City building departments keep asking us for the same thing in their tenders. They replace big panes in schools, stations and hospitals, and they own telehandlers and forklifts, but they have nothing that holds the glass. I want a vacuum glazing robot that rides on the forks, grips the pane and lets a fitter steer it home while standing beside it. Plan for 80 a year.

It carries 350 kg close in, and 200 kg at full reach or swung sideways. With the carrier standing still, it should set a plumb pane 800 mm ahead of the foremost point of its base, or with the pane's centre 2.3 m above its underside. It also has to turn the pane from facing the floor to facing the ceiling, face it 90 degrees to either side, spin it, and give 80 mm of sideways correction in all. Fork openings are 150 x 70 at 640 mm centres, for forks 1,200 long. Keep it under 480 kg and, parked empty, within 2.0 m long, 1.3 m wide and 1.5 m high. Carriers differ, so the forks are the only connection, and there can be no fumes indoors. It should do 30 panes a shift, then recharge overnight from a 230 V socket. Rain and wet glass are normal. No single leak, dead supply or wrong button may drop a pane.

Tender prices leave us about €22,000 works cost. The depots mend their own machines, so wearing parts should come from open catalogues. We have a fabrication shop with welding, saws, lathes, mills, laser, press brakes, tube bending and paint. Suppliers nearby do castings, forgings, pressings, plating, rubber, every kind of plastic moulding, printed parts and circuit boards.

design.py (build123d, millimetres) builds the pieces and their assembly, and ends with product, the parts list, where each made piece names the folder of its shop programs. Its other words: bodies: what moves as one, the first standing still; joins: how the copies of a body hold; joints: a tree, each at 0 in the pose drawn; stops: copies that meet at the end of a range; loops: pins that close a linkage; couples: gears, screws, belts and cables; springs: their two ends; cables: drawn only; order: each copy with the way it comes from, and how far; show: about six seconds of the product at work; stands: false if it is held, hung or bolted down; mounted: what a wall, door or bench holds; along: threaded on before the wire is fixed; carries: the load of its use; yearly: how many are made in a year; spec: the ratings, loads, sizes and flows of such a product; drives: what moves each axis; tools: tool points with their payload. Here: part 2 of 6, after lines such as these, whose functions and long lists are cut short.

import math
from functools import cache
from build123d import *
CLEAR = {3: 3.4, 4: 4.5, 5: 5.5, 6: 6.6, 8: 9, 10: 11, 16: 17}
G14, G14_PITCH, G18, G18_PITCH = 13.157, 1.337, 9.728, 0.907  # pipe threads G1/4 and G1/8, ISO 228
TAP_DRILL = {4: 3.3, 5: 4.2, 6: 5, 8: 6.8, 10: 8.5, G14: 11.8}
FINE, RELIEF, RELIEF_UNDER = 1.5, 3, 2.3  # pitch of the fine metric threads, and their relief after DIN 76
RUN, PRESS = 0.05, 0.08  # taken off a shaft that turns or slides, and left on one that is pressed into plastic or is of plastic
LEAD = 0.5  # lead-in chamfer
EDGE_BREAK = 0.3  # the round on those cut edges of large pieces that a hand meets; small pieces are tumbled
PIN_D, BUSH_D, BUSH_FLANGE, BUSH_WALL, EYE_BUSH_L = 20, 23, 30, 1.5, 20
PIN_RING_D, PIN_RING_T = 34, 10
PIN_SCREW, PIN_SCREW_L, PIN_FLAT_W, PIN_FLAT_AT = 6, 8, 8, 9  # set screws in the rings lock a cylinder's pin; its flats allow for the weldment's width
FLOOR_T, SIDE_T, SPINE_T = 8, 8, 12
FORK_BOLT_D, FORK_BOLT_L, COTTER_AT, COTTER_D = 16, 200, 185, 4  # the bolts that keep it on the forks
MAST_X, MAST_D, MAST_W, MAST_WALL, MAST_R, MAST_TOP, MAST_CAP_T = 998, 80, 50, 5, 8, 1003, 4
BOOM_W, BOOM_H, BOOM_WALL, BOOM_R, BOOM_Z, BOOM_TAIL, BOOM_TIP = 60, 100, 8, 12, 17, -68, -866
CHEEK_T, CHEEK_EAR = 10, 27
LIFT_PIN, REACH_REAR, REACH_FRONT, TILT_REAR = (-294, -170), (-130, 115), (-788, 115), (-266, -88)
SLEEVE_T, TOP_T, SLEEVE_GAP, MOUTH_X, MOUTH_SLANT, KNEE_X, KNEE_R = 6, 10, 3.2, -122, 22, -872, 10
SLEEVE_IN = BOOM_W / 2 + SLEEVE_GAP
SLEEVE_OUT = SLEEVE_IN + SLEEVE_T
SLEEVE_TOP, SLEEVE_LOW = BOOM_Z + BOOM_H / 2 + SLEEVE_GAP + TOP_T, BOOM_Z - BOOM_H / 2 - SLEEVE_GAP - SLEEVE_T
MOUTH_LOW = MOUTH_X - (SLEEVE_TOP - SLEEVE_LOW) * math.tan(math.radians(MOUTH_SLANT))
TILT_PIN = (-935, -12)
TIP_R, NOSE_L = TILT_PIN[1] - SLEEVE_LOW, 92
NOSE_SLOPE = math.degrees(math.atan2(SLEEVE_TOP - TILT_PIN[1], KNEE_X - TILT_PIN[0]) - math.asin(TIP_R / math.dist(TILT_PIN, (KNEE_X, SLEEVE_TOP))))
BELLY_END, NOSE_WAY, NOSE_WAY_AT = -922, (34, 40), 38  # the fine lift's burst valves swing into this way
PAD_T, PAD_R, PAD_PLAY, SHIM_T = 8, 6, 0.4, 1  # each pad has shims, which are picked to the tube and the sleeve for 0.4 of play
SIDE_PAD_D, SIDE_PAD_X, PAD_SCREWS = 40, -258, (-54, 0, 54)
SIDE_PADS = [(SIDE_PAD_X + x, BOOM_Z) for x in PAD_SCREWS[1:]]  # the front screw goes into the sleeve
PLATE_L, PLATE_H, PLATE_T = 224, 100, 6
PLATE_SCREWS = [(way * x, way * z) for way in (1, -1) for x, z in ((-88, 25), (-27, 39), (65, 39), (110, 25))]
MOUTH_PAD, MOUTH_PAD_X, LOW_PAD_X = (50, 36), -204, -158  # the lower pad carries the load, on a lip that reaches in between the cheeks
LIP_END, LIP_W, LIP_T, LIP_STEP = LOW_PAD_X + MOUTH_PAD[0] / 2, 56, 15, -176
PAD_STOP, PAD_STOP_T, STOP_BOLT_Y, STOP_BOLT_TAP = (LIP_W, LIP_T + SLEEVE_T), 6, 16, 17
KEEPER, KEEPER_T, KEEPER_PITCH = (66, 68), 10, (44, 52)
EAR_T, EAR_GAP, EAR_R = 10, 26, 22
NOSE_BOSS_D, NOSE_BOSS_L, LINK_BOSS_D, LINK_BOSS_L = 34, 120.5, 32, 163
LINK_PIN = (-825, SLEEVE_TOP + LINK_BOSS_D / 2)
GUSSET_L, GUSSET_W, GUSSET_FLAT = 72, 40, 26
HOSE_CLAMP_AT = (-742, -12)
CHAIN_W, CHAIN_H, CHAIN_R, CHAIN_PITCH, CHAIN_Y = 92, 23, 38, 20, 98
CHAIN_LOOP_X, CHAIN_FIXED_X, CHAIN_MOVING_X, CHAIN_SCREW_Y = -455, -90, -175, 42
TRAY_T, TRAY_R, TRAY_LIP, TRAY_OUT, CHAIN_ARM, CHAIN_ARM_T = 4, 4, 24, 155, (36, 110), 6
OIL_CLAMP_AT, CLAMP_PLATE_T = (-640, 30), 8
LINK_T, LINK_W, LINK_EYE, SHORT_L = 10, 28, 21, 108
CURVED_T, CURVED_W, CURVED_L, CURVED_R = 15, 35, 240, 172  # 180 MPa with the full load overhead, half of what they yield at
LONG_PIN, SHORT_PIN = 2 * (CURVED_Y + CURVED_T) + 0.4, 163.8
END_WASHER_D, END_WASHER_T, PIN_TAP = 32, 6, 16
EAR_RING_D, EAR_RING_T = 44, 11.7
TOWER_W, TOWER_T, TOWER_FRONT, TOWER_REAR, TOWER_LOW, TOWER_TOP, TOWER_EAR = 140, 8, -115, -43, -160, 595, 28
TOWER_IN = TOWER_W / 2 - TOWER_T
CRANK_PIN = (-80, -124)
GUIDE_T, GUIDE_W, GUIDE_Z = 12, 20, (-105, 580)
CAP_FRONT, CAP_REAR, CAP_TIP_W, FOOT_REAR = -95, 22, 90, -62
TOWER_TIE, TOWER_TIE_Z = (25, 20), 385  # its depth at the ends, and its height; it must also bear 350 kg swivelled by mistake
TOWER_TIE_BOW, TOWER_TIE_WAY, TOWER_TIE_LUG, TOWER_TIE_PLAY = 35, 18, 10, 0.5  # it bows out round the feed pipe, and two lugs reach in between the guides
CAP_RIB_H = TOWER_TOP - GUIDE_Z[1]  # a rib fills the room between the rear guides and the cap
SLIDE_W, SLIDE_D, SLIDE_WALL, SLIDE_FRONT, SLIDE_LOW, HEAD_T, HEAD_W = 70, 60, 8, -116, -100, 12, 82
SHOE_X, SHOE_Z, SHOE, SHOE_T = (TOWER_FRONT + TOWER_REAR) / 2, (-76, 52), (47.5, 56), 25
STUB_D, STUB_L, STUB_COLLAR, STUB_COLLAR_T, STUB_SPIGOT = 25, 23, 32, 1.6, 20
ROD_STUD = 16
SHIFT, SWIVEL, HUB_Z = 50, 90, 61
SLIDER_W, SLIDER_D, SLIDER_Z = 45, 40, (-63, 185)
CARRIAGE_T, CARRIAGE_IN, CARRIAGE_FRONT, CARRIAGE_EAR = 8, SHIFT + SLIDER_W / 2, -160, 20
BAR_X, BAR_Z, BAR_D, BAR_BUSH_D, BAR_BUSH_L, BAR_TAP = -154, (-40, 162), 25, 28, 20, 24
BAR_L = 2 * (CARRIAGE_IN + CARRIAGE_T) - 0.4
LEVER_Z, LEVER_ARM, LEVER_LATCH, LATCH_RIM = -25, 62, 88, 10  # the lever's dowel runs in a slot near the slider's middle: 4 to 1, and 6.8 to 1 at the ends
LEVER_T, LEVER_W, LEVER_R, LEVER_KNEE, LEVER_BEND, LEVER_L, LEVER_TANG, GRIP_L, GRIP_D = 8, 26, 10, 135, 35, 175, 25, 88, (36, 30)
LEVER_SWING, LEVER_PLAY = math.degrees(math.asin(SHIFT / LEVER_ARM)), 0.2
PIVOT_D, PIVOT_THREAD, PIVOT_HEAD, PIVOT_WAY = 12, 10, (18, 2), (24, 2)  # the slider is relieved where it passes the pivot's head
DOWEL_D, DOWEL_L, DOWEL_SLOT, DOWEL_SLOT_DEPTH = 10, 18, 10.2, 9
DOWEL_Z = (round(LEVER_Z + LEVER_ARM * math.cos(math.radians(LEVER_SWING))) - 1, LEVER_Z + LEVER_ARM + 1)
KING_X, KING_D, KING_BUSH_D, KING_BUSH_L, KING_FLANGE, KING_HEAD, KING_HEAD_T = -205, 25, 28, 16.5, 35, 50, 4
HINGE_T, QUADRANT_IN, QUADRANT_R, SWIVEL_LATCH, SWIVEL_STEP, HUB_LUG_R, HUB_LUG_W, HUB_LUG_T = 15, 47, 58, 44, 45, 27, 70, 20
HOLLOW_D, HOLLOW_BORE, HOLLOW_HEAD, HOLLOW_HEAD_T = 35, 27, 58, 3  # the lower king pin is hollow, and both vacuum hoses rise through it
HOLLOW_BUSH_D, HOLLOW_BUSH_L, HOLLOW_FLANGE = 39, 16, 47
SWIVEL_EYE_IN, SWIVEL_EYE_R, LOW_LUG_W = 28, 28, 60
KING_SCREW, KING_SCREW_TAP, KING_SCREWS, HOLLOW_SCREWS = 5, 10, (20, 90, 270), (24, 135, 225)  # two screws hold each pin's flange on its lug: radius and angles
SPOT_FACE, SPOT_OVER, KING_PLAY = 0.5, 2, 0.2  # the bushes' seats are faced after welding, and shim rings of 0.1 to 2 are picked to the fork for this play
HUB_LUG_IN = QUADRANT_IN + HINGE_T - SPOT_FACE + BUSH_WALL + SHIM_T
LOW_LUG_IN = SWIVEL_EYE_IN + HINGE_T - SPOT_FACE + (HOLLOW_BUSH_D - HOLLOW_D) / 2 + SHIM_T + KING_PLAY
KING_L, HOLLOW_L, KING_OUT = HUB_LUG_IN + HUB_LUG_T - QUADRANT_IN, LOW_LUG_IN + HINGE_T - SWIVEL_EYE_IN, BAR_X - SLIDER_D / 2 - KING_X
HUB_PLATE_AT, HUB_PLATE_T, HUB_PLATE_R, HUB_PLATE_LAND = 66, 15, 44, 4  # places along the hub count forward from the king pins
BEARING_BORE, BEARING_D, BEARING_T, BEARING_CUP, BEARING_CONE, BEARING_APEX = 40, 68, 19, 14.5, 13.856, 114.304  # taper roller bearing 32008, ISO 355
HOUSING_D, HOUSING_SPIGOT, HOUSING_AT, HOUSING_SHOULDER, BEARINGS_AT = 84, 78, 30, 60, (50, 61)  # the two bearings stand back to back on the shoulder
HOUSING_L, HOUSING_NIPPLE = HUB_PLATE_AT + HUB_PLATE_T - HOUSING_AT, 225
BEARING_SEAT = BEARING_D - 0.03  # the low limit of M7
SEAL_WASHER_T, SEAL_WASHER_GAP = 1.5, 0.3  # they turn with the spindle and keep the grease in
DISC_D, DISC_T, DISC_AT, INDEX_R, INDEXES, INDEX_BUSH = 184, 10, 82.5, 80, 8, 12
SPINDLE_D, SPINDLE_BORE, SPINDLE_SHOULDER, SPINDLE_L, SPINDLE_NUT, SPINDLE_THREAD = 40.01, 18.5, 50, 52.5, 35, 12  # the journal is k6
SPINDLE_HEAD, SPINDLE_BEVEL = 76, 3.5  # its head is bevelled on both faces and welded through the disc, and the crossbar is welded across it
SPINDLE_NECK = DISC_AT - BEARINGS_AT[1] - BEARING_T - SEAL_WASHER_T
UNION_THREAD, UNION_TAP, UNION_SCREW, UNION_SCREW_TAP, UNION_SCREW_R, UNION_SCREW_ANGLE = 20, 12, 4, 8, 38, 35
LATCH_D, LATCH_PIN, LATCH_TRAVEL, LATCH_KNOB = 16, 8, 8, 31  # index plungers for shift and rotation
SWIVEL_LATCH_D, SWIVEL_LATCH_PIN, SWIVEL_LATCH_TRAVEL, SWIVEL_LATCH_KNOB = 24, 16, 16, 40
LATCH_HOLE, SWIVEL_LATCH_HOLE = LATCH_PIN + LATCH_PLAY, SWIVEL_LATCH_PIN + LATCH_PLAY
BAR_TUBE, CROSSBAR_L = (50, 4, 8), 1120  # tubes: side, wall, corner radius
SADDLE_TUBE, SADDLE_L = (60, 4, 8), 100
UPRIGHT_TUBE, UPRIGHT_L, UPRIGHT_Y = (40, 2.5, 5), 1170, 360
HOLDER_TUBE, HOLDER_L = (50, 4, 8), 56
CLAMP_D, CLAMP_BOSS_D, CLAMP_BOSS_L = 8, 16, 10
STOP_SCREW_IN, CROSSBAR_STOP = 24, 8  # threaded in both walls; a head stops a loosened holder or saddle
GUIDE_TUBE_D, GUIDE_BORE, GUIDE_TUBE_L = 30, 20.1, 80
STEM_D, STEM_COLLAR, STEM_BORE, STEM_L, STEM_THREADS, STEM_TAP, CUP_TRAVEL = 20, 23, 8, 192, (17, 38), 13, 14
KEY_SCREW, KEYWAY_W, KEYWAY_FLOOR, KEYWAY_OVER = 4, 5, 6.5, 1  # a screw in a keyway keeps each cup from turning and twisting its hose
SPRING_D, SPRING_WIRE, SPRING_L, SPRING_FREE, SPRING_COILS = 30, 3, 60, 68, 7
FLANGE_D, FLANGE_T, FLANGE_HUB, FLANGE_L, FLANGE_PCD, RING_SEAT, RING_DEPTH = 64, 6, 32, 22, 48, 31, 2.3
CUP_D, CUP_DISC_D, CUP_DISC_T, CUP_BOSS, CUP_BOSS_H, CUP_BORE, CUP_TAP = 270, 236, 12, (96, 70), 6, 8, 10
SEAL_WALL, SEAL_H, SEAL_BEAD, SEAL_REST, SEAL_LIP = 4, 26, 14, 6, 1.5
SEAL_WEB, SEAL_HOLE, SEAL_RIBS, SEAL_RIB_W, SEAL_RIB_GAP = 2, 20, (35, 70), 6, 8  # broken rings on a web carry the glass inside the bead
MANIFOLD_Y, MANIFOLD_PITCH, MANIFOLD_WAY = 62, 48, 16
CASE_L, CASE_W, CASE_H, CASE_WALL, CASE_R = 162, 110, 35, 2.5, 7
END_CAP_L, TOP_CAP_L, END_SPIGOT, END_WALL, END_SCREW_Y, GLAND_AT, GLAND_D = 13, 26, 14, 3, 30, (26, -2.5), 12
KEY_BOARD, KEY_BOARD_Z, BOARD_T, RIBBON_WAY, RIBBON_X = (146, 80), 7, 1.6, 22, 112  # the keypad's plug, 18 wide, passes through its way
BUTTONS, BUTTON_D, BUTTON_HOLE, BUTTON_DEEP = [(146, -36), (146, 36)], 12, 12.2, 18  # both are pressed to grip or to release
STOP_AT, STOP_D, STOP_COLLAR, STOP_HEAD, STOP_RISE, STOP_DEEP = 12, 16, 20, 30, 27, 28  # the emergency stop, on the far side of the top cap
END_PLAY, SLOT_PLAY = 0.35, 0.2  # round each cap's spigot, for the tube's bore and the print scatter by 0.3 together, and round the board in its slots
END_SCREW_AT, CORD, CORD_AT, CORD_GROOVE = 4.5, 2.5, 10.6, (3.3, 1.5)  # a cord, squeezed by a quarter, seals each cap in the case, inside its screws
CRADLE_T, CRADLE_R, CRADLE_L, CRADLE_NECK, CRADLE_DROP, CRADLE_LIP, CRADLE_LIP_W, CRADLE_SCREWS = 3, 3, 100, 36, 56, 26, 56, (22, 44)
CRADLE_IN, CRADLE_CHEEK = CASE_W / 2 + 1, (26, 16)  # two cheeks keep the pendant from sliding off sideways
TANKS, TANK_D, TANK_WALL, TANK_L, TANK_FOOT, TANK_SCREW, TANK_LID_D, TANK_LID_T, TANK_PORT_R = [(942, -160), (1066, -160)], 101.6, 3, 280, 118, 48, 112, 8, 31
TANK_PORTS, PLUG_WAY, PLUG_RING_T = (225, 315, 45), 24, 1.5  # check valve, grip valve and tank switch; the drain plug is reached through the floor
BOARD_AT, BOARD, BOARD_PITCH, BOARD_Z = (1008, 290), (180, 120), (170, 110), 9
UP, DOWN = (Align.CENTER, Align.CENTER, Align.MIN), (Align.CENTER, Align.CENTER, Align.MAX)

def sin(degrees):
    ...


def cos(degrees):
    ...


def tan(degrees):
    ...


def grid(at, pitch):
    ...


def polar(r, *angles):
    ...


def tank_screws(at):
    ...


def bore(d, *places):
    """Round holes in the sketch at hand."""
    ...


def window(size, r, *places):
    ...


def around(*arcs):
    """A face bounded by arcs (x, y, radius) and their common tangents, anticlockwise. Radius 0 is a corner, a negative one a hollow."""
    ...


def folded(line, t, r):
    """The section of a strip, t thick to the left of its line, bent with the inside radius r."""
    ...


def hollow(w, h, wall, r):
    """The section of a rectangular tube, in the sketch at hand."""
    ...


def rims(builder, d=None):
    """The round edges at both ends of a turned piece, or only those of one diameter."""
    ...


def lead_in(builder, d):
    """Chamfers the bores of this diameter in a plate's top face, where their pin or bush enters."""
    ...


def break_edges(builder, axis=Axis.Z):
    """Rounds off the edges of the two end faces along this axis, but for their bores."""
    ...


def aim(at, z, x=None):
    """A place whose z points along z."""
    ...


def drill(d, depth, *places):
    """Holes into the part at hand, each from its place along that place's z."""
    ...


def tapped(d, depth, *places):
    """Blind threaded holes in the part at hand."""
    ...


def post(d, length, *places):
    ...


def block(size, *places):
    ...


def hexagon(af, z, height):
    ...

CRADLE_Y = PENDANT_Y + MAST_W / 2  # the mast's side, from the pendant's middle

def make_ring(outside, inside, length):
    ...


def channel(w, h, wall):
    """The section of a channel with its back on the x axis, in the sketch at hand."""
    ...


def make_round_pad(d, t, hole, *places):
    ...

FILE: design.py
def make_pin_ring():
    with BuildPart() as ring:
        add(make_ring(PIN_RING_D, PIN_D, PIN_RING_T))
        drill(PIN_SCREW, PIN_RING_D, aim((0, 0, PIN_RING_T / 2), (1, 0, 0)))
    return ring.part


def make_locked_pin(half):
    """It is flush with its two rings, which stand on plates whose outer faces are half from the middle."""
    with BuildPart() as pin:
        Cylinder((PIN_D - RUN) / 2, 2 * (half + PIN_RING_T))
        chamfer(rims(pin), LEAD)
        with Locations(*[(PIN_FLAT_AT, 0, way * (half + PIN_RING_T / 2)) for way in (-1, 1)]):
            Box(PIN_D, PIN_D, PIN_FLAT_W, align=(Align.MIN, Align.CENTER, Align.CENTER), mode=Mode.SUBTRACT)
    return pin.part


FOOT_HALF, CHEEK_HALF, EAR_HALF = MAST_W / 2 + SPINE_T, BOOM_W / 2 + CHEEK_T, EAR_GAP / 2 + EAR_T


def make_foot_pin():
    return make_locked_pin(FOOT_HALF)


def make_cheek_pin():
    return make_locked_pin(CHEEK_HALF)


def make_ear_pin():
    return make_locked_pin(EAR_HALF)


def make_sleeve_side():
    with BuildPart() as side:
        with BuildSketch():
            knee = KNEE_R + TOP_T
            add(around((MOUTH_LOW, SLEEVE_LOW, 0), (MOUTH_X, SLEEVE_TOP, 0), (KNEE_X + knee * tan(NOSE_SLOPE / 2), SLEEVE_TOP - knee, knee), (*TILT_PIN, TIP_R)))
            bore(NOSE_BOSS_D, TILT_PIN)
            bore(SIDE_PAD_D, *SIDE_PADS)
            bore(4, (SIDE_PAD_X + PAD_SCREWS[0], BOOM_Z))
            bore(6, *[(SIDE_PAD_X + x, BOOM_Z + z) for x, z in PLATE_SCREWS], HOSE_CLAMP_AT)
        extrude(amount=SLEEVE_T)
        break_edges(side)
    return side.part


TOP_LINE = [(MOUTH_X - 2, SLEEVE_TOP), (KNEE_X, SLEEVE_TOP), (KNEE_X - NOSE_L * cos(NOSE_SLOPE), SLEEVE_TOP - NOSE_L * sin(NOSE_SLOPE))]


def make_sleeve_top():
    with BuildPart() as top:
        extrude(Plane.XZ * folded(TOP_LINE, TOP_T, KNEE_R), amount=SLEEVE_IN, both=True)
        with BuildSketch(Plane.XY.offset(SLEEVE_TOP)):
            with Locations((MOUTH_PAD_X, 0)):
                RectangleRounded(*MOUTH_PAD, PAD_R)
            with Locations(*grid((MOUTH_PAD_X, 0), KEEPER_PITCH)):
                Circle(3)
        with BuildSketch(Plane((KNEE_X, 0, SLEEVE_TOP), x_dir=(cos(NOSE_SLOPE), 0, sin(NOSE_SLOPE)), z_dir=(-sin(NOSE_SLOPE), 0, cos(NOSE_SLOPE)))), Locations((-NOSE_WAY_AT, 0)):
            RectangleRounded(*NOSE_WAY, 10)
        extrude(amount=-TOP_T, mode=Mode.SUBTRACT)
    return top.part


def make_sleeve_belly():
    with BuildPart() as belly:
        with BuildSketch():
            with Locations((BELLY_END, 0)):
                Rectangle(MOUTH_LOW - BELLY_END, 2 * SLEEVE_IN, align=(Align.MIN, Align.CENTER))
                Rectangle(LIP_END - BELLY_END, LIP_W, align=(Align.MIN, Align.CENTER))
            window((2 * MOUTH_PAD[0], MOUTH_PAD[1]), PAD_R, (LIP_END, 0))  # the lower pad slides into this fork from behind
        extrude(amount=SLEEVE_T)
    return belly.part


def make_mouth_lip():
    """Welded under the belly, it bears the lower pad at one end and ties the tilt ears together at the other."""
    front = TILT_REAR[0] - EAR_R
    with BuildPart() as lip:
        with BuildSketch():
            half = [(front, BOOM_W / 2), (LIP_STEP - 10, BOOM_W / 2), (LIP_STEP, LIP_W / 2), (LIP_END, LIP_W / 2)]
            Polygon(*[(x, -y) for x, y in half], *half[::-1], align=None)
        extrude(amount=LIP_T)
        tapped(8, STOP_BOLT_TAP, *[aim((LIP_END, way * STOP_BOLT_Y, LIP_T / 2), (-1, 0, 0)) for way in (-1, 1)])
    return lip.part


STOP_BOLTS = grid((0, LIP_T / 2), (2 * STOP_BOLT_Y, 0))


def make_pad_stop():
    with BuildPart() as stop:
        with BuildSketch():
            RectangleRounded(*PAD_STOP, 2, align=(Align.CENTER, Align.MIN))
            bore(CLEAR[8], *STOP_BOLTS)
        extrude(amount=PAD_STOP_T)
    return stop.part


def make_nose_boss():
    return make_ring(NOSE_BOSS_D, BUSH_D, NOSE_BOSS_L)


def make_link_boss():
    return make_ring(LINK_BOSS_D, BUSH_D, LINK_BOSS_L)


def make_reach_ear():
    with BuildPart() as ear:
        with BuildSketch():
            add(around((LINK_PIN[0] - 28, SLEEVE_TOP, 0), (REACH_FRONT[0] + EAR_R + 3, SLEEVE_TOP, 0), (*REACH_FRONT, EAR_R), (LINK_PIN[0] - 1, LINK_PIN[1] + 1, 25)))
            bore(PIN_D, REACH_FRONT)
            with Locations((LINK_PIN[0], LINK_PIN[1] - LINK_BOSS_D / 2)):  # it straddles the link boss
                SlotCenterToCenter(LINK_BOSS_D, LINK_BOSS_D, rotation=90, mode=Mode.SUBTRACT)
        extrude(amount=EAR_T)
    return ear.part


def make_tilt_ear():
    with BuildPart() as ear:
        with BuildSketch():
            add(around((TILT_REAR[0] + EAR_R, SLEEVE_LOW, 0), (TILT_REAR[0] - EAR_R, SLEEVE_LOW, 0), (*TILT_REAR, EAR_R)))
            bore(PIN_D, TILT_REAR)
        extrude(amount=EAR_T)
    return ear.part


def make_boss_gusset():
    with BuildPart() as gusset:
        with BuildSketch():
            Polygon((0, 0), (GUSSET_L, 0), (GUSSET_L, 4), (GUSSET_FLAT, GUSSET_W), (0, GUSSET_W), align=None)
        extrude(amount=SLEEVE_T)
    return gusset.part


def make_pad(size, t):
    """A pad or its shim, which lies in a window of the sleeve."""
    with BuildPart() as pad:
        with BuildSketch():
            RectangleRounded(size[0] - PAD_PLAY, size[1] - PAD_PLAY, PAD_R)
        extrude(amount=t)
    return pad.part


def make_side_pad():
    return make_round_pad(SIDE_PAD_D, PAD_T, 4, (0, 0))


def make_side_shim():
    return make_round_pad(SIDE_PAD_D, SHIM_T, CLEAR[4], (0, 0))


def make_mouth_pad():
    return make_pad(MOUTH_PAD, PAD_T)


def make_mouth_shim():
    return make_pad(MOUTH_PAD, SHIM_T)


def make_pad_plate():
    with BuildPart() as plate:
        with BuildSketch() as flat:
            skew = PLATE_H / 2 * tan(MOUTH_SLANT)
            Polygon(*[(way * (x + skew), way * PLATE_H / 2) for way in (1, -1) for x in (PLATE_L / 2, -PLATE_L / 2)], align=None)
            fillet(flat.vertices(), 4)
            bore(CLEAR[6], *PLATE_SCREWS)
            bore(CLEAR[4], *[(x, 0) for x in PAD_SCREWS])
        extrude(amount=PLATE_T)
    return plate.part


def make_pad_keeper():
    with BuildPart() as keeper:
        with BuildSketch():
            RectangleRounded(*KEEPER, 6)
            bore(CLEAR[6], *grid((0, 0), KEEPER_PITCH))
        extrude(amount=KEEPER_T)
    return keeper.part


TRAY_LINE, TRAY_L = [(TRAY_OUT, SLEEVE_LOW + TRAY_LIP), (TRAY_OUT, SLEEVE_LOW + TRAY_T), (SLEEVE_OUT, SLEEVE_LOW + TRAY_T)], CHAIN_MOVING_X - CHAIN_LOOP_X


def chain_screws(end):
    return grid((end - CHAIN_PITCH / 2, CHAIN_Y), (0, 2 * CHAIN_SCREW_Y))


def make_chain_tray():
    with BuildPart() as tray:
        extrude(Plane.YZ.offset(CHAIN_LOOP_X) * folded(TRAY_LINE, TRAY_T, TRAY_R), amount=TRAY_L, dir=(1, 0, 0))
        drill(CLEAR[4], TRAY_T, *[(x, y, SLEEVE_LOW) for x, y in chain_screws(CHAIN_MOVING_X)])
    return tray.part


def make_chain_arm():
    """It stands out from the far cheek, and the chain's fixed end hangs under it."""
    with BuildPart() as arm:
        with BuildSketch() as flat:
            with Locations((CHAIN_FIXED_X - CHAIN_PITCH / 2, CHEEK_HALF)):
                Rectangle(*CHAIN_ARM, align=(Align.CENTER, Align.MIN))
            fillet(flat.vertices().group_by(Axis.Y)[-1], 6)
            bore(CLEAR[4], *chain_screws(CHAIN_FIXED_X))
        extrude(amount=CHAIN_ARM_T)
    return arm.part


def make_clamp_plate():
    with BuildPart() as plate:
        with BuildSketch():
            RectangleRounded(*HOSE_CLAMP[:2], 3)
            bore(6, (0, 0))
        extrude(amount=CLAMP_PLATE_T)
    return plate.part


# ---- Tilt linkage


def make_curved_link():
    with BuildPart() as link:
        with BuildSketch() as flat:
            with BuildLine() as spine:
                RadiusArc((0, 0), (CURVED_L, 0), CURVED_R)
            SlotArc(spine.edges()[0], CURVED_W)
            with Locations((0, 0), (CURVED_L, 0)):
                Circle(LINK_EYE)
            fillet(flat.vertices().filter_by(lambda v: v.Y > 1 and 0 < v.X < CURVED_L), 12)
            bore(PIN_D, (0, 0), (CURVED_L, 0))
        extrude(amount=CURVED_T)
    return link.part


def make_short_link():
    with BuildPart() as link:
        with BuildSketch() as flat:
            SlotCenterPoint((SHORT_L / 2, 0), (0, 0), LINK_W)
            with Locations((0, 0), (SHORT_L, 0)):
                Circle(LINK_EYE)
            fillet(flat.vertices().filter_by(lambda v: abs(v.Y) > 1), 12)
            bore(BUSH_D, (0, 0), (SHORT_L, 0))
        extrude(amount=LINK_T)
    return link.part


def make_tapped_pin(d, length, thread, depth):
    with BuildPart() as pin:
        Cylinder((d - RUN) / 2, length)
        chamfer(rims(pin), LEAD)
        tapped(thread, depth, *[aim((0, 0, way * length / 2), (0, 0, -way)) for way in (1, -1)])
    return pin.part


def make_long_pin():
    return make_tapped_pin(PIN_D, LONG_PIN, 6, PIN_TAP)


def make_short_pin():
    return make_tapped_pin(PIN_D, SHORT_PIN, 6, PIN_TAP)


def make_end_washer():
    with BuildPart() as washer:
        Cylinder(END_WASHER_D / 2, END_WASHER_T, align=UP)
        chamfer(rims(washer)[-1], 1)
        with Locations((0, 0, END_WASHER_T)):
            CounterSinkHole(CLEAR[6] / 2, 1.12 * 6, counter_sink_angle=90)  # ISO 10642 M6
    return washer.part


# ---- Tower and slide


def make_tower_side():
    with BuildPart() as side:
        with BuildSketch():
            add(around((TOWER_FRONT, TOWER_LOW, 0), (FOOT_REAR + 2, TOWER_LOW, 0), (TOWER_REAR, GUIDE_Z[0] - 20, 0), (TOWER_REAR + 30, -76, -30), (0, 0, TOWER_EAR), (TOWER_REAR + 30, 76, -30), (TOWER_REAR, TOWER_TOP, 0), (CAP_FRONT, TOWER_TOP, 0), (TOWER_FRONT, GUIDE_Z[1], 0)))
            bore(PIN_D, (0, 0), CRANK_PIN)
        extrude(amount=TOWER_T)
        lead_in(side, PIN_D)
        break_edges(side)
    return side.part


def make_ear_ring():
    return make_ring(EAR_RING_D, PIN_D, EAR_RING_T)


def make_tower_guide():
    with BuildPart() as guide:
        Box(GUIDE_T, GUIDE_W, GUIDE_Z[1] - GUIDE_Z[0], align=UP)
    return guide.part


def make_tower_cap():
    with BuildPart() as cap:
        with BuildSketch() as flat:
            half = [(TOWER_REAR - GUIDE_T, TOWER_IN), (CAP_FRONT, TOWER_IN), (CAP_FRONT, TOWER_W / 2), (TOWER_REAR + 10, TOWER_W / 2), (CAP_REAR, CAP_TIP_W / 2)]
            Polygon(*[(x, -y) for x, y in half], *half[::-1], align=None)
            fillet(flat.vertices().filter_by_position(Axis.X, TOWER_REAR, CAP_REAR), 15)
        extrude(amount=TOWER_T)
    return cap.part


def make_tower_tie():
    """With the cap's rib, it keeps the tower from racking and spreading under a load that is swivelled to one side."""
    way, between = TOWER_TIE_WAY / 2, TOWER_IN - GUIDE_W - TOWER_TIE_PLAY
    with BuildPart() as tie:
        with BuildSketch() as flat:
            half = [(0, way), (-TOWER_TIE_LUG, way + TOWER_TIE_LUG), (-TOWER_TIE_LUG, between), (0, between), (0, TOWER_W / 2), (TOWER_TIE[0], TOWER_W / 2), (TOWER_TIE_BOW, way + TOWER_TIE_LUG)]
            Polygon(*[(x, -y) for x, y in half], *half[::-1], align=None)
            fillet(flat.vertices().filter_by_position(Axis.Y, -between + 1, between - 1), TOWER_TIE_LUG)
            fillet(flat.vertices().filter_by_position(Axis.X, TOWER_TIE[0] - 1, TOWER_TIE[0] + 1), 2)
        extrude(amount=TOWER_TIE[1])
    return tie.part


def make_cap_rib():
    with BuildPart() as rib:
        Box(GUIDE_T, 2 * TOWER_IN, CAP_RIB_H)
    return rib.part


def make_tower_foot():
    with BuildPart() as foot:
        with BuildSketch():
            Rectangle(FOOT_REAR - TOWER_FRONT, 2 * TOWER_IN, align=(Align.MIN, Align.CENTER))
        extrude(amount=TOWER_T)
    return foot.part


def make_slide():
    with BuildPart() as slide:
        with BuildSketch(Plane.XY.offset(SLIDE_LOW)):
            channel(SLIDE_W, SLIDE_D, SLIDE_WALL)
        extrude(amount=TOWER_TOP - SLIDE_LOW)
        drill(STUB_SPIGOT, SLIDE_W, *[aim((-SLIDE_W / 2, SHOE_X - SLIDE_FRONT, z), (1, 0, 0)) for z in SHOE_Z])
        drill(CLEAR[PIVOT_THREAD], SLIDE_WALL, aim((0, 0, LEVER_Z), (0, 1, 0)))
    return slide.part


def make_slide_head():
    with BuildPart() as head:
        with BuildSketch():
            with Locations((SLIDE_FRONT + SLIDE_D / 2, 0)):
                RectangleRounded(SLIDE_D, HEAD_W, 5)
            bore(CLEAR[ROD_STUD], (CRANK_PIN[0], 0))
        extrude(amount=HEAD_T)
    return head.part


def make_shoe_stub():
    with BuildPart() as stub:
        Cylinder((STUB_D + PRESS) / 2, STUB_COLLAR_T + STUB_L, align=UP)
        Cylinder(STUB_COLLAR / 2, STUB_COLLAR_T, align=UP)
        Cylinder(STUB_SPIGOT / 2 - RUN, SLIDE_WALL, align=DOWN)
        chamfer(rims(stub), LEAD)
    return stub.part


def make_shoe():
    with BuildPart() as shoe:
        with BuildSketch():
            RectangleRounded(*SHOE, 4)
            bore(STUB_D, (0, 0))
        extrude(amount=SHOE_T)
    return shoe.part


# ---- Head


def make_carriage_back():
    """The sides stand on the shoulders of its fan, which has the holes for the shift's latch."""
    low, top = BAR_Z[0] - CARRIAGE_EAR, BAR_Z[1] + CARRIAGE_EAR
    with BuildPart() as back:
        with BuildSketch():
            with Locations((0, LEVER_Z)):
                Circle(LEVER_LATCH + LATCH_RIM)
            with Locations((0, low)):
                Rectangle(2 * (CARRIAGE_IN + CARRIAGE_T), LEVER_LATCH, align=(Align.CENTER, Align.MAX), mode=Mode.INTERSECT)
                Rectangle(2 * CARRIAGE_IN, top - low, align=(Align.CENTER, Align.MIN))
            bore(PIVOT_THREAD, (0, LEVER_Z))
            bore(LATCH_HOLE, *[(x, LEVER_Z + z) for x, z in polar(LEVER_LATCH, *[270 + k * LEVER_SWING / 2 for k in range(-2, 3)])])
        extrude(amount=CARRIAGE_T)
        break_edges(back)
    return back.part


def make_carriage_side():
    with BuildPart() as side:
        with BuildSketch():
            low, top = BAR_Z
            add(around((SLIDE_FRONT, low - CARRIAGE_EAR, 0), (SLIDE_FRONT, top + CARRIAGE_EAR, 0), (BAR_X, top, CARRIAGE_EAR), (CARRIAGE_FRONT - 12, top - 30, -12), (CARRIAGE_FRONT - 12, low + 30, -12), (BAR_X, low, CARRIAGE_EAR)))
            bore(BAR_D, *[(BAR_X, z) for z in BAR_Z])
        extrude(amount=CARRIAGE_T)
        lead_in(side, BAR_D)
    return side.part


def make_guide_bar():
    return make_tapped_pin(BAR_D, BAR_L, 10, BAR_TAP)


def make_slider():
    with BuildPart() as slider:
        block((SLIDER_D, SLIDER_W, SLIDER_Z[1] - SLIDER_Z[0]), (0, 0, SLIDER_Z[0]))
        drill(BAR_BUSH_D, SLIDER_W, *[aim((0, -SLIDER_W / 2, z), (0, 1, 0)) for z in BAR_Z])
        chamfer(slider.edges().filter_by(GeomType.CIRCLE), LEAD)
        drill(8, SLIDER_D / 2, *[aim((0, 0, z), (-1, 0, 0)) for z in BAR_Z])  # grease goes in between each pair of bushes
        with BuildSketch(Plane.YZ.offset(SLIDER_D / 2)), Locations((0, sum(DOWEL_Z) / 2)):
            RectangleRounded(DOWEL_SLOT, DOWEL_Z[1] - DOWEL_Z[0] + DOWEL_D, DOWEL_D / 2)
        extrude(amount=-DOWEL_SLOT_DEPTH, mode=Mode.SUBTRACT)
        with BuildSketch(Plane.YZ.offset(SLIDER_D / 2)), Locations((0, LEVER_Z)):
            Rectangle(SLIDER_W, PIVOT_WAY[0])
        extrude(amount=-PIVOT_WAY[1], mode=Mode.SUBTRACT)
    return slider.part


def bush_seat(builder, d, flange):
    """Faces the plate at hand for a bush's flange, and chamfers its bore."""
    drill(flange + SPOT_OVER, SPOT_FACE, (0, 0, HINGE_T - SPOT_FACE))
    chamfer(builder.edges().filter_by(GeomType.CIRCLE).filter_by(lambda e: abs(2 * e.radius - d) < 0.01).sort_by(Axis.Z)[-1], LEAD)


def make_swivel_quadrant():
    with BuildPart() as quadrant:
        with BuildSketch():
            Circle(QUADRANT_R)
            split(bisect_by=Plane.YZ.offset(KING_OUT), keep=Keep.BOTTOM)
            bore(KING_BUSH_D, (0, 0))
            bore(SWIVEL_LATCH_HOLE, *polar(SWIVEL_LATCH, *range(180 - SWIVEL, 181 + SWIVEL, SWIVEL_STEP)))
        extrude(amount=HINGE_T)
        bush_seat(quadrant, KING_BUSH_D, KING_FLANGE)
    return quadrant.part


def make_swivel_eye():
    with BuildPart() as eye:
        with BuildSketch():
            add(around((KING_OUT, -SLIDER_W / 2, 0), (KING_OUT, SLIDER_W / 2, 0), (0, 0, SWIVEL_EYE_R)))
            bore(HOLLOW_BUSH_D, (0, 0))
        extrude(amount=HINGE_T)
        bush_seat(eye, HOLLOW_BUSH_D, HOLLOW_FLANGE)
    return eye.part


LEVER_LINE = [(LEVER_ARM + LEVER_W / 2, 0), (-LEVER_KNEE, 0), (-LEVER_KNEE - LEVER_L * cos(LEVER_BEND), LEVER_L * sin(LEVER_BEND))]
LEVER_BORE, DOWEL_HOLE = PIVOT_D + RUN, DOWEL_D - 0.02


def lever_plan(end):
    """The lever seen on its face, about its pivot, with the tang running to end."""
    half = [(-LEVER_LATCH - LEVER_W / 2, LEVER_W / 2), (-LEVER_KNEE + 10, LEVER_TANG / 2), (end, LEVER_TANG / 2)]
    with BuildSketch() as plan:
        add(around((LEVER_ARM, 0, LEVER_W / 2), *[(x, y, 0) for x, y in half], *[(x, -y, 0) for x, y in half[::-1]]))
        bore(LEVER_BORE, (0, 0))
        bore(LATCH_D, (-LEVER_LATCH, 0))
        bore(DOWEL_HOLE, (LEVER_ARM, 0))
    return plan.sketch

def make_shift_lever():
    with BuildPart() as lever:
        extrude(Plane.XZ * folded(LEVER_LINE[::-1], LEVER_T, LEVER_R), amount=LEVER_W, both=True)
        extrude(lever_plan(-2 * LEVER_L), amount=LEVER_L, mode=Mode.INTERSECT)
        fillet([e for e in lever.edges() if abs(e.center().Y) > LEVER_TANG / 3 and abs(e.length - LEVER_T) > 0.01], EDGE_BREAK)
    return lever.part


def make_king_pin():
    with BuildPart() as pin:
        Cylinder(KING_HEAD / 2, KING_HEAD_T, align=UP)
        Cylinder((KING_D - RUN) / 2, KING_L, align=DOWN)
        chamfer(rims(pin), LEAD)
        drill(CLEAR[KING_SCREW], KING_HEAD_T, *polar(*KING_SCREWS))
    return pin.part


def make_hollow_pin():
    with BuildPart() as pin:
        Cylinder(HOLLOW_HEAD / 2, HOLLOW_HEAD_T, align=UP)
        Cylinder((HOLLOW_D - RUN) / 2, HOLLOW_L, align=DOWN)
        chamfer(rims(pin), LEAD)
        Cylinder(HOLLOW_BORE / 2, 3 * HOLLOW_L, mode=Mode.SUBTRACT)
        chamfer(rims(pin, HOLLOW_BORE), 1.5)
        drill(CLEAR[KING_SCREW], HOLLOW_HEAD_T, *polar(*HOLLOW_SCREWS))
    return pin.part


def make_hub_lug():
    with BuildPart() as lug:
        with BuildSketch():
            add(around((0, 0, HUB_LUG_R), (-HUB_PLATE_AT, HUB_LUG_W / 2, 0), (-HUB_PLATE_AT, -HUB_LUG_W / 2, 0)))
            bore(KING_D, (0, 0))
            bore(SWIVEL_LATCH_D, (-SWIVEL_LATCH, 0))
        extrude(amount=HUB_LUG_T)
        lead_in(lug, KING_D)
        tapped(KING_SCREW, KING_SCREW_TAP, *[aim((x, y, HUB_LUG_T), (0, 0, -1)) for x, y in polar(*KING_SCREWS)])
    return lug.part


def make_lower_lug():
    with BuildPart() as lug:
        with BuildSketch():
            add(around((0, 0, SWIVEL_EYE_R), (-HUB_PLATE_AT, LOW_LUG_W / 2, 0), (-HUB_PLATE_AT, -LOW_LUG_W / 2, 0)))
            bore(HOLLOW_D, (0, 0))
        extrude(amount=HINGE_T)
        lead_in(lug, HOLLOW_D)
        drill(KING_SCREW, HINGE_T, *polar(*HOLLOW_SCREWS))
    return lug.part


def make_hub_plate():
    """Its x points up the tower."""
    half = [(HUB_LUG_IN + HUB_LUG_T / 2, HUB_LUG_W / 2, HUB_PLATE_LAND), (0, 0, HUB_PLATE_R), (-LOW_LUG_IN - HINGE_T, LOW_LUG_W / 2, HUB_PLATE_LAND)]
    with BuildPart() as plate:
        with BuildSketch():
            add(around(*half, (-INDEX_R, 0, LATCH_D), *[(x, -y, r) for x, y, r in half[::-1]]))
            bore(HOUSING_SPIGOT, (0, 0))
            bore(LATCH_D, (-INDEX_R, 0))
        extrude(amount=HUB_PLATE_T)
    return plate.part


UNION_SCREW_AT = polar(UNION_SCREW_R, UNION_SCREW_ANGLE)[0]


def housing_nipple(r):
    return aim((*polar(r, HOUSING_NIPPLE)[0], sum(BEARINGS_AT) / 2 - HOUSING_AT), (cos(HOUSING_NIPPLE), sin(HOUSING_NIPPLE), 0), (0, 0, 1))


def make_hub_housing():
    with BuildPart() as housing:
        Cylinder(HOUSING_D / 2, HOUSING_L - HUB_PLATE_T, align=UP)
        Cylinder(HOUSING_SPIGOT / 2 - RUN, HOUSING_L, align=UP)
        drill(HOUSING_SHOULDER, HOUSING_L, (0, 0, 0))
        drill(BEARING_SEAT, BEARINGS_AT[0] - HOUSING_AT, (0, 0, 0))
        drill(BEARING_SEAT, HOUSING_L, (0, 0, BEARINGS_AT[1] - HOUSING_AT))
        chamfer(rims(housing), LEAD)
        drill(8, HOUSING_D, housing_nipple(0))
        tapped(UNION_SCREW, UNION_SCREW_TAP, UNION_SCREW_AT)
    return housing.part


def make_seal_washer():
    with BuildPart() as washer:
        with BuildSketch():
            Circle(BEARING_D / 2 - SEAL_WASHER_GAP)
            bore(BEARING_BORE + 0.2, (0, 0))
        extrude(amount=SEAL_WASHER_T)
    return washer.part


def make_spindle():
    with BuildPart() as spindle:
        Cylinder(SPINDLE_HEAD / 2 - RUN, DISC_T, align=UP)
        chamfer(rims(spindle), SPINDLE_BEVEL)
        Cylinder(SPINDLE_SHOULDER / 2, SPINDLE_NECK, align=DOWN)
        Cylinder(SPINDLE_D / 2, SPINDLE_L, align=DOWN)
        chamfer(rims(spindle, SPINDLE_D), LEAD)
        post(SPINDLE_NUT - RELIEF_UNDER, RELIEF, (0, 0, -SPINDLE_L - RELIEF))
        post(SPINDLE_NUT, SPINDLE_THREAD - RELIEF, (0, 0, -SPINDLE_L - SPINDLE_THREAD))
        Cylinder(SPINDLE_BORE / 2, 3 * SPINDLE_L, mode=Mode.SUBTRACT)
        drill(UNION_THREAD, UNION_TAP, (0, 0, -SPINDLE_L - SPINDLE_THREAD))
        chamfer(rims(spindle, SPINDLE_NUT), 1)
    return spindle.part


def make_index_disc():
    with BuildPart() as disc:
        with BuildSketch():
            Circle(DISC_D / 2)
            bore(SPINDLE_HEAD, (0, 0))
            with PolarLocations(INDEX_R, INDEXES):
                Circle(INDEX_BUSH / 2, mode=Mode.SUBTRACT)
        extrude(amount=DISC_T)
    return disc.part


# ---- Yoke and cups


def make_crossbar():
    side, wall, r = BAR_TUBE
    with BuildPart() as bar:
        with BuildSketch(Plane.XZ):
            hollow(side, side, wall, r)
        extrude(amount=CROSSBAR_L / 2, both=True)
        drill(SPINDLE_BORE, wall, aim((side / 2, 0, 0), (-1, 0, 0)))
        for y in (-MANIFOLD_Y, MANIFOLD_Y):
            drill(MANIFOLD_WAY, wall, (0, y, side / 2 - wall))
            drill(4, wall, *[(0, y + way * MANIFOLD_PITCH / 2, side / 2 - wall) for way in (-1, 1)])
        drill(CROSSBAR_STOP, side, *[(0, way * (CROSSBAR_L / 2 - STOP_SCREW_IN), -side / 2) for way in (-1, 1)])
    return bar.part


def make_clamp_sleeve(tube, length):
    """A square sleeve with the hole for its clamp screw through one corner."""
    with BuildPart() as sleeve:
        with BuildSketch():
            hollow(tube[0], *tube)
        extrude(amount=length / 2, both=True)
        drill(CLEAR[CLAMP_D], tube[0], aim((0, 0, 0), (1, 1, 0), (0, 0, 1)))
    return sleeve.part


def make_saddle():
    return make_clamp_sleeve(SADDLE_TUBE, SADDLE_L)


def make_cup_holder():
    return make_clamp_sleeve(HOLDER_TUBE, HOLDER_L)


def make_clamp_boss():
    with BuildPart() as boss:
        Cylinder(CLAMP_BOSS_D / 2, CLAMP_BOSS_L, align=UP)
        chamfer(rims(boss)[-1], LEAD)
        Cylinder(CLAMP_D / 2, CLAMP_BOSS_L, align=UP, mode=Mode.SUBTRACT)
    return boss.part


def make_upright():
    side, wall, r = UPRIGHT_TUBE
    with BuildPart() as upright:
        with BuildSketch():
            hollow(side, side, wall, r)
        extrude(amount=UPRIGHT_L / 2, both=True)
        drill(5, side, *[aim((side / 2, 0, way * (UPRIGHT_L / 2 - STOP_SCREW_IN)), (-1, 0, 0)) for way in (-1, 1)])
    return upright.part


def make_stem_guide():
    with BuildPart() as guide:
        add(make_ring(GUIDE_TUBE_D, GUIDE_BORE, GUIDE_TUBE_L))
        drill(KEY_SCREW, GUIDE_TUBE_D, aim((0, 0, GUIDE_TUBE_L / 2), (1, 0, 0)))
    return guide.part


KEYWAY_L, KEYWAY_AT = CUP_TRAVEL + 2 * KEYWAY_OVER, STEM_THREADS[0] + SPRING_L + (GUIDE_TUBE_L - CUP_TRAVEL) / 2


def make_cup_stem():
    with BuildPart() as stem:
        Cylinder(STEM_D / 2, STEM_L, align=UP)
        chamfer(rims(stem), 1)
        with BuildSketch(Plane.XY.offset(STEM_THREADS[0])):
            Circle(STEM_D)
            Circle((STEM_D - RELIEF_UNDER) / 2, mode=Mode.SUBTRACT)
        extrude(amount=-RELIEF, mode=Mode.SUBTRACT)
        post(STEM_COLLAR, SPRING_L - CUP_TRAVEL, (0, 0, STEM_THREADS[0]))  # inside the spring, it ends the stroke
        drill(STEM_BORE, STEM_L, (0, 0, 0))
        drill(TAP_DRILL[G14], STEM_TAP + 4, (0, 0, STEM_L - STEM_TAP - 4))
        drill(G14, STEM_TAP, (0, 0, STEM_L - STEM_TAP))
        with BuildSketch(Plane.YZ.offset(KEYWAY_FLOOR)), Locations((0, KEYWAY_AT)):
            SlotCenterToCenter(KEYWAY_L, KEYWAY_W, rotation=90)
        extrude(amount=STEM_D, mode=Mode.SUBTRACT)
    return stem.part


def make_cup_spring():
    with BuildPart() as spring:
        Cylinder(SPRING_D / 2, SPRING_L, align=UP)
        Cylinder(SPRING_D / 2 - SPRING_WIRE, SPRING_L, align=UP, mode=Mode.SUBTRACT)
    return spring.part


def make_cup_flange():
    with BuildPart() as flange:
        Cylinder(FLANGE_D / 2, FLANGE_T, align=UP)
        Cylinder(FLANGE_HUB / 2, FLANGE_L, align=UP)
        chamfer(rims(flange), LEAD)
        drill(STEM_D, FLANGE_L, (0, 0, 0))
        drill(RING_SEAT, RING_DEPTH, (0, 0, 0))  # O-ring 25 x 3
        drill(CLEAR[6], FLANGE_T, *polar(FLANGE_PCD / 2, *range(45, 360, 90)))
    return flange.part


def make_cup_disc():
    """Its back lies on z = 0, and the boss points to the stem."""
    with BuildPart() as disc:
        Cylinder(CUP_DISC_D / 2, CUP_DISC_T, align=DOWN)
        chamfer(rims(disc)[0], LEAD)
        Cone(CUP_BOSS[0] / 2, CUP_BOSS[1] / 2, CUP_BOSS_H, align=UP)
        Cylinder(CUP_BORE / 2, CUP_DISC_D, mode=Mode.SUBTRACT)
        screws = polar(FLANGE_PCD / 2, *range(45, 360, 90))
        drill(6, CUP_TAP, *[(x, y, CUP_BOSS_H - CUP_TAP) for x, y in screws])
        drill(5, CUP_TAP + 3, *[(x, y, CUP_BOSS_H - CUP_TAP - 3) for x, y in screws])
    return disc.part


def seal_section():
    """A collar round the disc, a web on its face, a bead for the glass to rest on, and the lip: (radius, z)."""
    r, under = CUP_DISC_D / 2, -CUP_DISC_T
    web = [(SEAL_HOLE / 2, under), (SEAL_HOLE / 2, under - SEAL_WEB), (r - SEAL_BEAD, under - SEAL_WEB)]
    return [(r - 0.6, 0), (r - 0.6, under), *web, (r - SEAL_BEAD + 1, under - SEAL_REST), (r + 1, under - SEAL_REST), (CUP_D / 2 - SEAL_LIP, -SEAL_H), (CUP_D / 2, -SEAL_H), (r + SEAL_WALL + 2, under - 1), (r + SEAL_WALL, under), (r + SEAL_WALL, 0)]


def make_cup_seal():
    face, high = -CUP_DISC_T - SEAL_WEB, SEAL_REST - SEAL_WEB
    with BuildPart() as seal:
        with BuildSketch(Plane.XZ):
            Polygon(*seal_section(), align=None)
            with Locations(*[(r, face) for r in SEAL_RIBS]):
                Trapezoid(SEAL_RIB_W + 2, high, 75, align=(Align.CENTER, Align.MIN), rotation=180)
        revolve(axis=Axis.Z)
        with BuildSketch(Plane.XZ), Locations((0, face - high)):  # the air passes through two gaps in each ring
            Trapezoid(SEAL_RIB_GAP + 2, high, 75, align=(Align.CENTER, Align.MIN))
        extrude(amount=SEAL_RIBS[-1] + SEAL_RIB_W, both=True, mode=Mode.SUBTRACT)
    return seal.part


# ---- Vacuum tanks, board and pendant


def make_tank_shell():
    with BuildPart() as shell:
        Cylinder(TANK_D / 2, TANK_L, align=UP)
        Cylinder(TANK_D / 2 - TANK_WALL, TANK_L, align=UP, mode=Mode.SUBTRACT)
    return shell.part


def make_tank_foot():
    with BuildPart() as foot:
        with BuildSketch():
            RectangleRounded(TANK_FOOT, TANK_FOOT, 10)
            bore(CLEAR[6], *tank_screws((0, 0)))
            bore(G14, (0, 0))
        extrude(amount=FLOOR_T)
    return foot.part


def make_tank_lid():
    with BuildPart() as lid:
        with BuildSketch():
            Circle(TANK_LID_D / 2)
            bore(G14, *polar(TANK_PORT_R, *TANK_PORTS))
        extrude(amount=TANK_LID_T)
    return lid.part


def make_control_board():
    with BuildPart() as board:
        with BuildSketch():
            Rectangle(*BOARD)
            bore(3.2, *grid((0, 0), BOARD_PITCH))
        extrude(amount=BOARD_T)
    return board.part


END_SCREWS = [(END_CAP_L + x, y) for x in (END_SCREW_AT, CASE_L - END_SCREW_AT) for y in (-END_SCREW_Y, END_SCREW_Y)]
SPIGOT, SPIGOT_R = (CASE_W - 2 * (CASE_WALL + END_PLAY), CASE_H - 2 * (CASE_WALL + END_PLAY)), CASE_R - CASE_WALL - END_PLAY
STOP_SEAT = aim((CASE_W / 2, 0, -STOP_AT), (1, 0, 0))


def make_pendant_case():
    with BuildPart() as case:
        with BuildSketch(Plane.YZ.offset(END_CAP_L)):
            hollow(CASE_W, CASE_H, CASE_WALL, CASE_R)
        extrude(amount=CASE_L)
        drill(CLEAR[3], CASE_WALL, *[(x, y, CASE_H / 2 - CASE_WALL) for x, y in END_SCREWS])
        drill(RIBBON_WAY, CASE_WALL, (RIBBON_X, 0, CASE_H / 2 - CASE_WALL))
        drill(BUTTON_HOLE, CASE_WALL, *[(x, y, CASE_H / 2 - CASE_WALL) for x, y in BUTTONS])
    return case.part


def make_pendant_cap(length, gland):
    """Its shoulder lies on z = 0; the spigot points up, with a groove for the seal, blind holes for the screws and a slot for the board."""
    board, (wide, deep) = KEY_BOARD_Z - CASE_H / 2 + BOARD_T / 2, CORD_GROOVE
    with BuildPart() as cap:
        with BuildSketch():
            RectangleRounded(CASE_W, CASE_H, CASE_R)
        extrude(amount=-length)
        fillet(cap.faces().sort_by(Axis.Z)[0].edges(), CRADLE_R)
        with BuildSketch():
            RectangleRounded(*SPIGOT, SPIGOT_R)
        extrude(amount=END_SPIGOT)
        chamfer(cap.faces().sort_by(Axis.Z)[-1].edges(), LEAD)
        with BuildSketch(Plane.XY.offset(CORD_AT)):
            Rectangle(CASE_W, CASE_H)
            window((SPIGOT[0] - 2 * deep, SPIGOT[1] - 2 * deep), SPIGOT_R - deep, (0, 0))
        extrude(amount=wide / 2, both=True, mode=Mode.SUBTRACT)
        with BuildSketch(Plane.XY.offset(END_SPIGOT)):
            RectangleRounded(SPIGOT[0] - 2 * END_WALL, SPIGOT[1] - 2 * END_WALL, 2)
        extrude(amount=-END_SPIGOT - length + END_WALL, mode=Mode.SUBTRACT)
        block((10, 8, 2 * END_SCREW_AT), *[(x, SPIGOT[1] / 2 - 6, 0) for x in (-END_SCREW_Y, END_SCREW_Y)])
        block((13, 7, END_SPIGOT), *[(way * (SPIGOT[0] / 2 - 9), board + 0.5, 0) for way in (-1, 1)])
        with Locations((0, board, (CASE_L - KEY_BOARD[0]) / 2 - SLOT_PLAY)):
            Box(KEY_BOARD[1] + 2 * SLOT_PLAY, BOARD_T + 0.3, END_SPIGOT, align=UP, mode=Mode.SUBTRACT)
        drill(2.3, 8, *[aim((x, SPIGOT[1] / 2, END_SCREW_AT), (0, -1, 0)) for x in (-END_SCREW_Y, END_SCREW_Y)])
        if gland:
            drill(GLAND_D + 0.3, END_WALL, (*GLAND_AT, -length))
        else:
            drill(STOP_D + 0.3, END_WALL, STOP_SEAT * Pos(0, 0, -END_WALL))
            drill(STOP_COLLAR + 1, END_WALL, STOP_SEAT * Pos(0, 0, -2 * END_WALL))
    return cap.part


def make_pendant_top():
    return make_pendant_cap(TOP_CAP_L, False)


def make_pendant_foot():
    return make_pendant_cap(END_CAP_L, True)


def make_key_board():
    with BuildPart() as board:
        Box(*KEY_BOARD, BOARD_T, align=UP)
    return board.part


def cradle_plan():
    edge, near = CRADLE_IN - CRADLE_R, CRADLE_Y + CRADLE_T + CRADLE_R
    with BuildSketch() as plan:
        Polygon((CRADLE_R, near), (CRADLE_R + CRADLE_NECK, near), (CRADLE_R + CRADLE_NECK, -edge), (CRADLE_L, -edge), (CRADLE_L, edge), (CRADLE_R, edge), align=None)
    return plan.sketch


def make_pendant_cradle():
    """The pendant lies on z = 0 against the lip at x = 0."""
    edge, near = CRADLE_IN - CRADLE_R, CRADLE_Y + CRADLE_T + CRADLE_R
    with BuildPart() as cradle:
        extrude(cradle_plan(), amount=-CRADLE_T)
        extrude(Plane.XZ.offset(edge - 10) * folded([(CRADLE_NECK, 0), (0, 0), (0, CRADLE_LIP)], CRADLE_T, CRADLE_R), amount=CRADLE_LIP_W, dir=(0, 1, 0))
        extrude(Plane.YZ.offset(CRADLE_R) * folded([(near + 10, 0), (CRADLE_Y, 0), (CRADLE_Y, -CRADLE_DROP)], CRADLE_T, CRADLE_R), amount=CRADLE_NECK, dir=(1, 0, 0))
        cheeks = [(CRADLE_IN, CRADLE_CHEEK[1]), (CRADLE_IN, 0), (-CRADLE_IN, 0), (-CRADLE_IN, CRADLE_CHEEK[1])]
        extrude(Plane.YZ.offset(CRADLE_L) * folded(cheeks, CRADLE_T, CRADLE_R), amount=CRADLE_CHEEK[0], dir=(-1, 0, 0))
        drill(CLEAR[5], CRADLE_T, *[aim((CRADLE_R + CRADLE_NECK / 2, CRADLE_Y, -drop), (0, 1, 0)) for drop in CRADLE_SCREWS])
    return cradle.part


# ---- Bought: fasteners, bushes and handles

SOCKET_HEADS, BUTTON_HEADS = {3: (5.5, 3, 2.5), 4: (7, 4, 3), 5: (8.5, 5, 4), 6: (10, 6, 5), 8: (13, 8, 6)}, {4: (7.6, 2.2, 2.5), 5: (9.5, 2.75, 3), 6: (10.5, 3.3, 4)}  # across, high, key
HEX_HEADS, PAN_HEADS = {5: (8, 3.5), 6: (10, 4), 8: (13, 5.3), 10: (16, 6.4)}, {2.9: (5.5, 2.4), 4: (8, 3.1)}
NUTS = {4: (7, 5), 8: (13, 6.8), 12: (18, 6), 16: (24, 8), 20: (30, 10)}


def key_socket(af, top, depth):
    add(Solid.extrude(Face(Wire.make_polygon([(x, y, top) for x, y in polar(af / 2 / cos(30), *range(0, 360, 60))])), (0, 0, -depth)), mode=Mode.SUBTRACT)


def make_socket_screw(d, length):
    head, high, key = SOCKET_HEADS[d]
    with BuildPart() as screw:
        Cylinder(head / 2, high, align=UP)
        Cylinder(d / 2, length, align=DOWN)
        key_socket(key, high, high / 2)
    return screw.part


def make_button_screw(d, length):
    head, high, key = BUTTON_HEADS[d]
    with BuildPart() as screw:
        Cylinder(head / 2, high, align=UP)
        fillet(screw.edges().sort_by(Axis.Z)[-1], 0.7 * high)
        Cylinder(d / 2, length, align=DOWN)
        key_socket(key, high, 0.6 * high)
    return screw.part


def make_pan_screw(d, length):
    head, high = PAN_HEADS[d]
    with BuildPart() as screw:
        Cylinder(head / 2, high, align=UP)
        fillet(screw.edges().sort_by(Axis.Z)[-1], high / 2)
        Cylinder(d / 2, length, align=DOWN)
        with Locations(Pos(0, 0, high), Pos(0, 0, high) * Rot(0, 0, 90)):
            Box(head / 2, d / 5, high, mode=Mode.SUBTRACT)
    return screw.part


def make_hex_bolt(d, length):
    with BuildPart() as bolt:
        hexagon(HEX_HEADS[d][0], 0, HEX_HEADS[d][1])
        Cylinder(d / 2, length, align=DOWN)
    return bolt.part


def make_countersunk_screw(d, length):
    with BuildPart() as screw:
        Cone(d / 2, 1.12 * d, 0.62 * d, align=DOWN)
        Cylinder(d / 2, length, align=DOWN)
        key_socket({4: 2.5, 6: 4}[d], 0, 0.4 * d)
    return screw.part


def make_set_screw(d, length):
    with BuildPart() as screw:
        Cylinder(d / 2, length, align=DOWN)
        key_socket(d / 2, 0, d / 2)
    return screw.part


def make_shoulder_screw():
    shoulder = LEVER_T + 2 * LEVER_PLAY
    with BuildPart() as screw:
        Cylinder(PIVOT_THREAD / 2, 12, align=DOWN)
        post(PIVOT_D, shoulder, (0, 0, 0))
        post(*PIVOT_HEAD, (0, 0, shoulder))
        key_socket(5, shoulder + PIVOT_HEAD[1], 4)
    return screw.part


def make_fork_bolt():
    with BuildPart() as bolt:
        Cylinder(12.5, 4.5, align=UP)
        Cylinder(FORK_BOLT_D / 2, FORK_BOLT_L, align=DOWN)
        chamfer(rims(bolt), 1.5)
        drill(COTTER_D + 0.5, FORK_BOLT_D, aim((-FORK_BOLT_D / 2, 0, -COTTER_AT), (1, 0, 0)))
    return bolt.part


def make_spring_cotter():
    """Its straight leg goes through the bolt at the origin, and the knee of the other grips it."""
    knee = ((FORK_BOLT_D + COTTER_D) / 2 - 0.04) * math.sqrt(2)
    with BuildPart() as cotter:
        with BuildLine(Plane.XZ):
            FilletPolyline((0, -24), (0, 50), (20, 50), (20, 32), (3.5, knee - 3.5), (knee, 0), (3.5, 3.5 - knee), (14, -24), radius=4.5)
        with BuildSketch(Plane.XY.offset(-24)):
            Circle(COTTER_D / 2)
        sweep()
    return cotter.part


def make_drain_plug():
    with BuildPart() as plug:
        Cylinder(9, 3, align=UP)
        Cylinder(G14 / 2, 12, align=DOWN)
        key_socket(6, 3, 7)
    return plug.part


def raceway(z):
    """The radius of a taper bearing's outer raceway, z from the outer ring's back."""
    return (BEARING_APEX + z) * tan(BEARING_CONE)


def make_bearing_cup():
    with BuildPart() as cup:
        Cylinder(BEARING_D / 2, BEARING_CUP, align=UP)
        fillet(rims(cup)[0], 1)
        Cone(raceway(0) + 0.04, raceway(BEARING_CUP) + 0.04, BEARING_CUP, align=UP, mode=Mode.SUBTRACT)
    return cup.part


def make_bearing_cone():
    with BuildPart() as cone:
        with BuildSketch(Plane.XZ):
            Polygon((BEARING_BORE / 2, 0), (23, 0), (raceway(2.5), 2.5), (raceway(15), 15), (27.5, 17), (27.5, BEARING_T), (BEARING_BORE / 2, BEARING_T), align=None)
        revolve(axis=Axis.Z)
    return cone.part


def make_rod(d, length, align):
    with BuildPart() as rod:
        Cylinder(d / 2, length, align=align)
    return rod.part
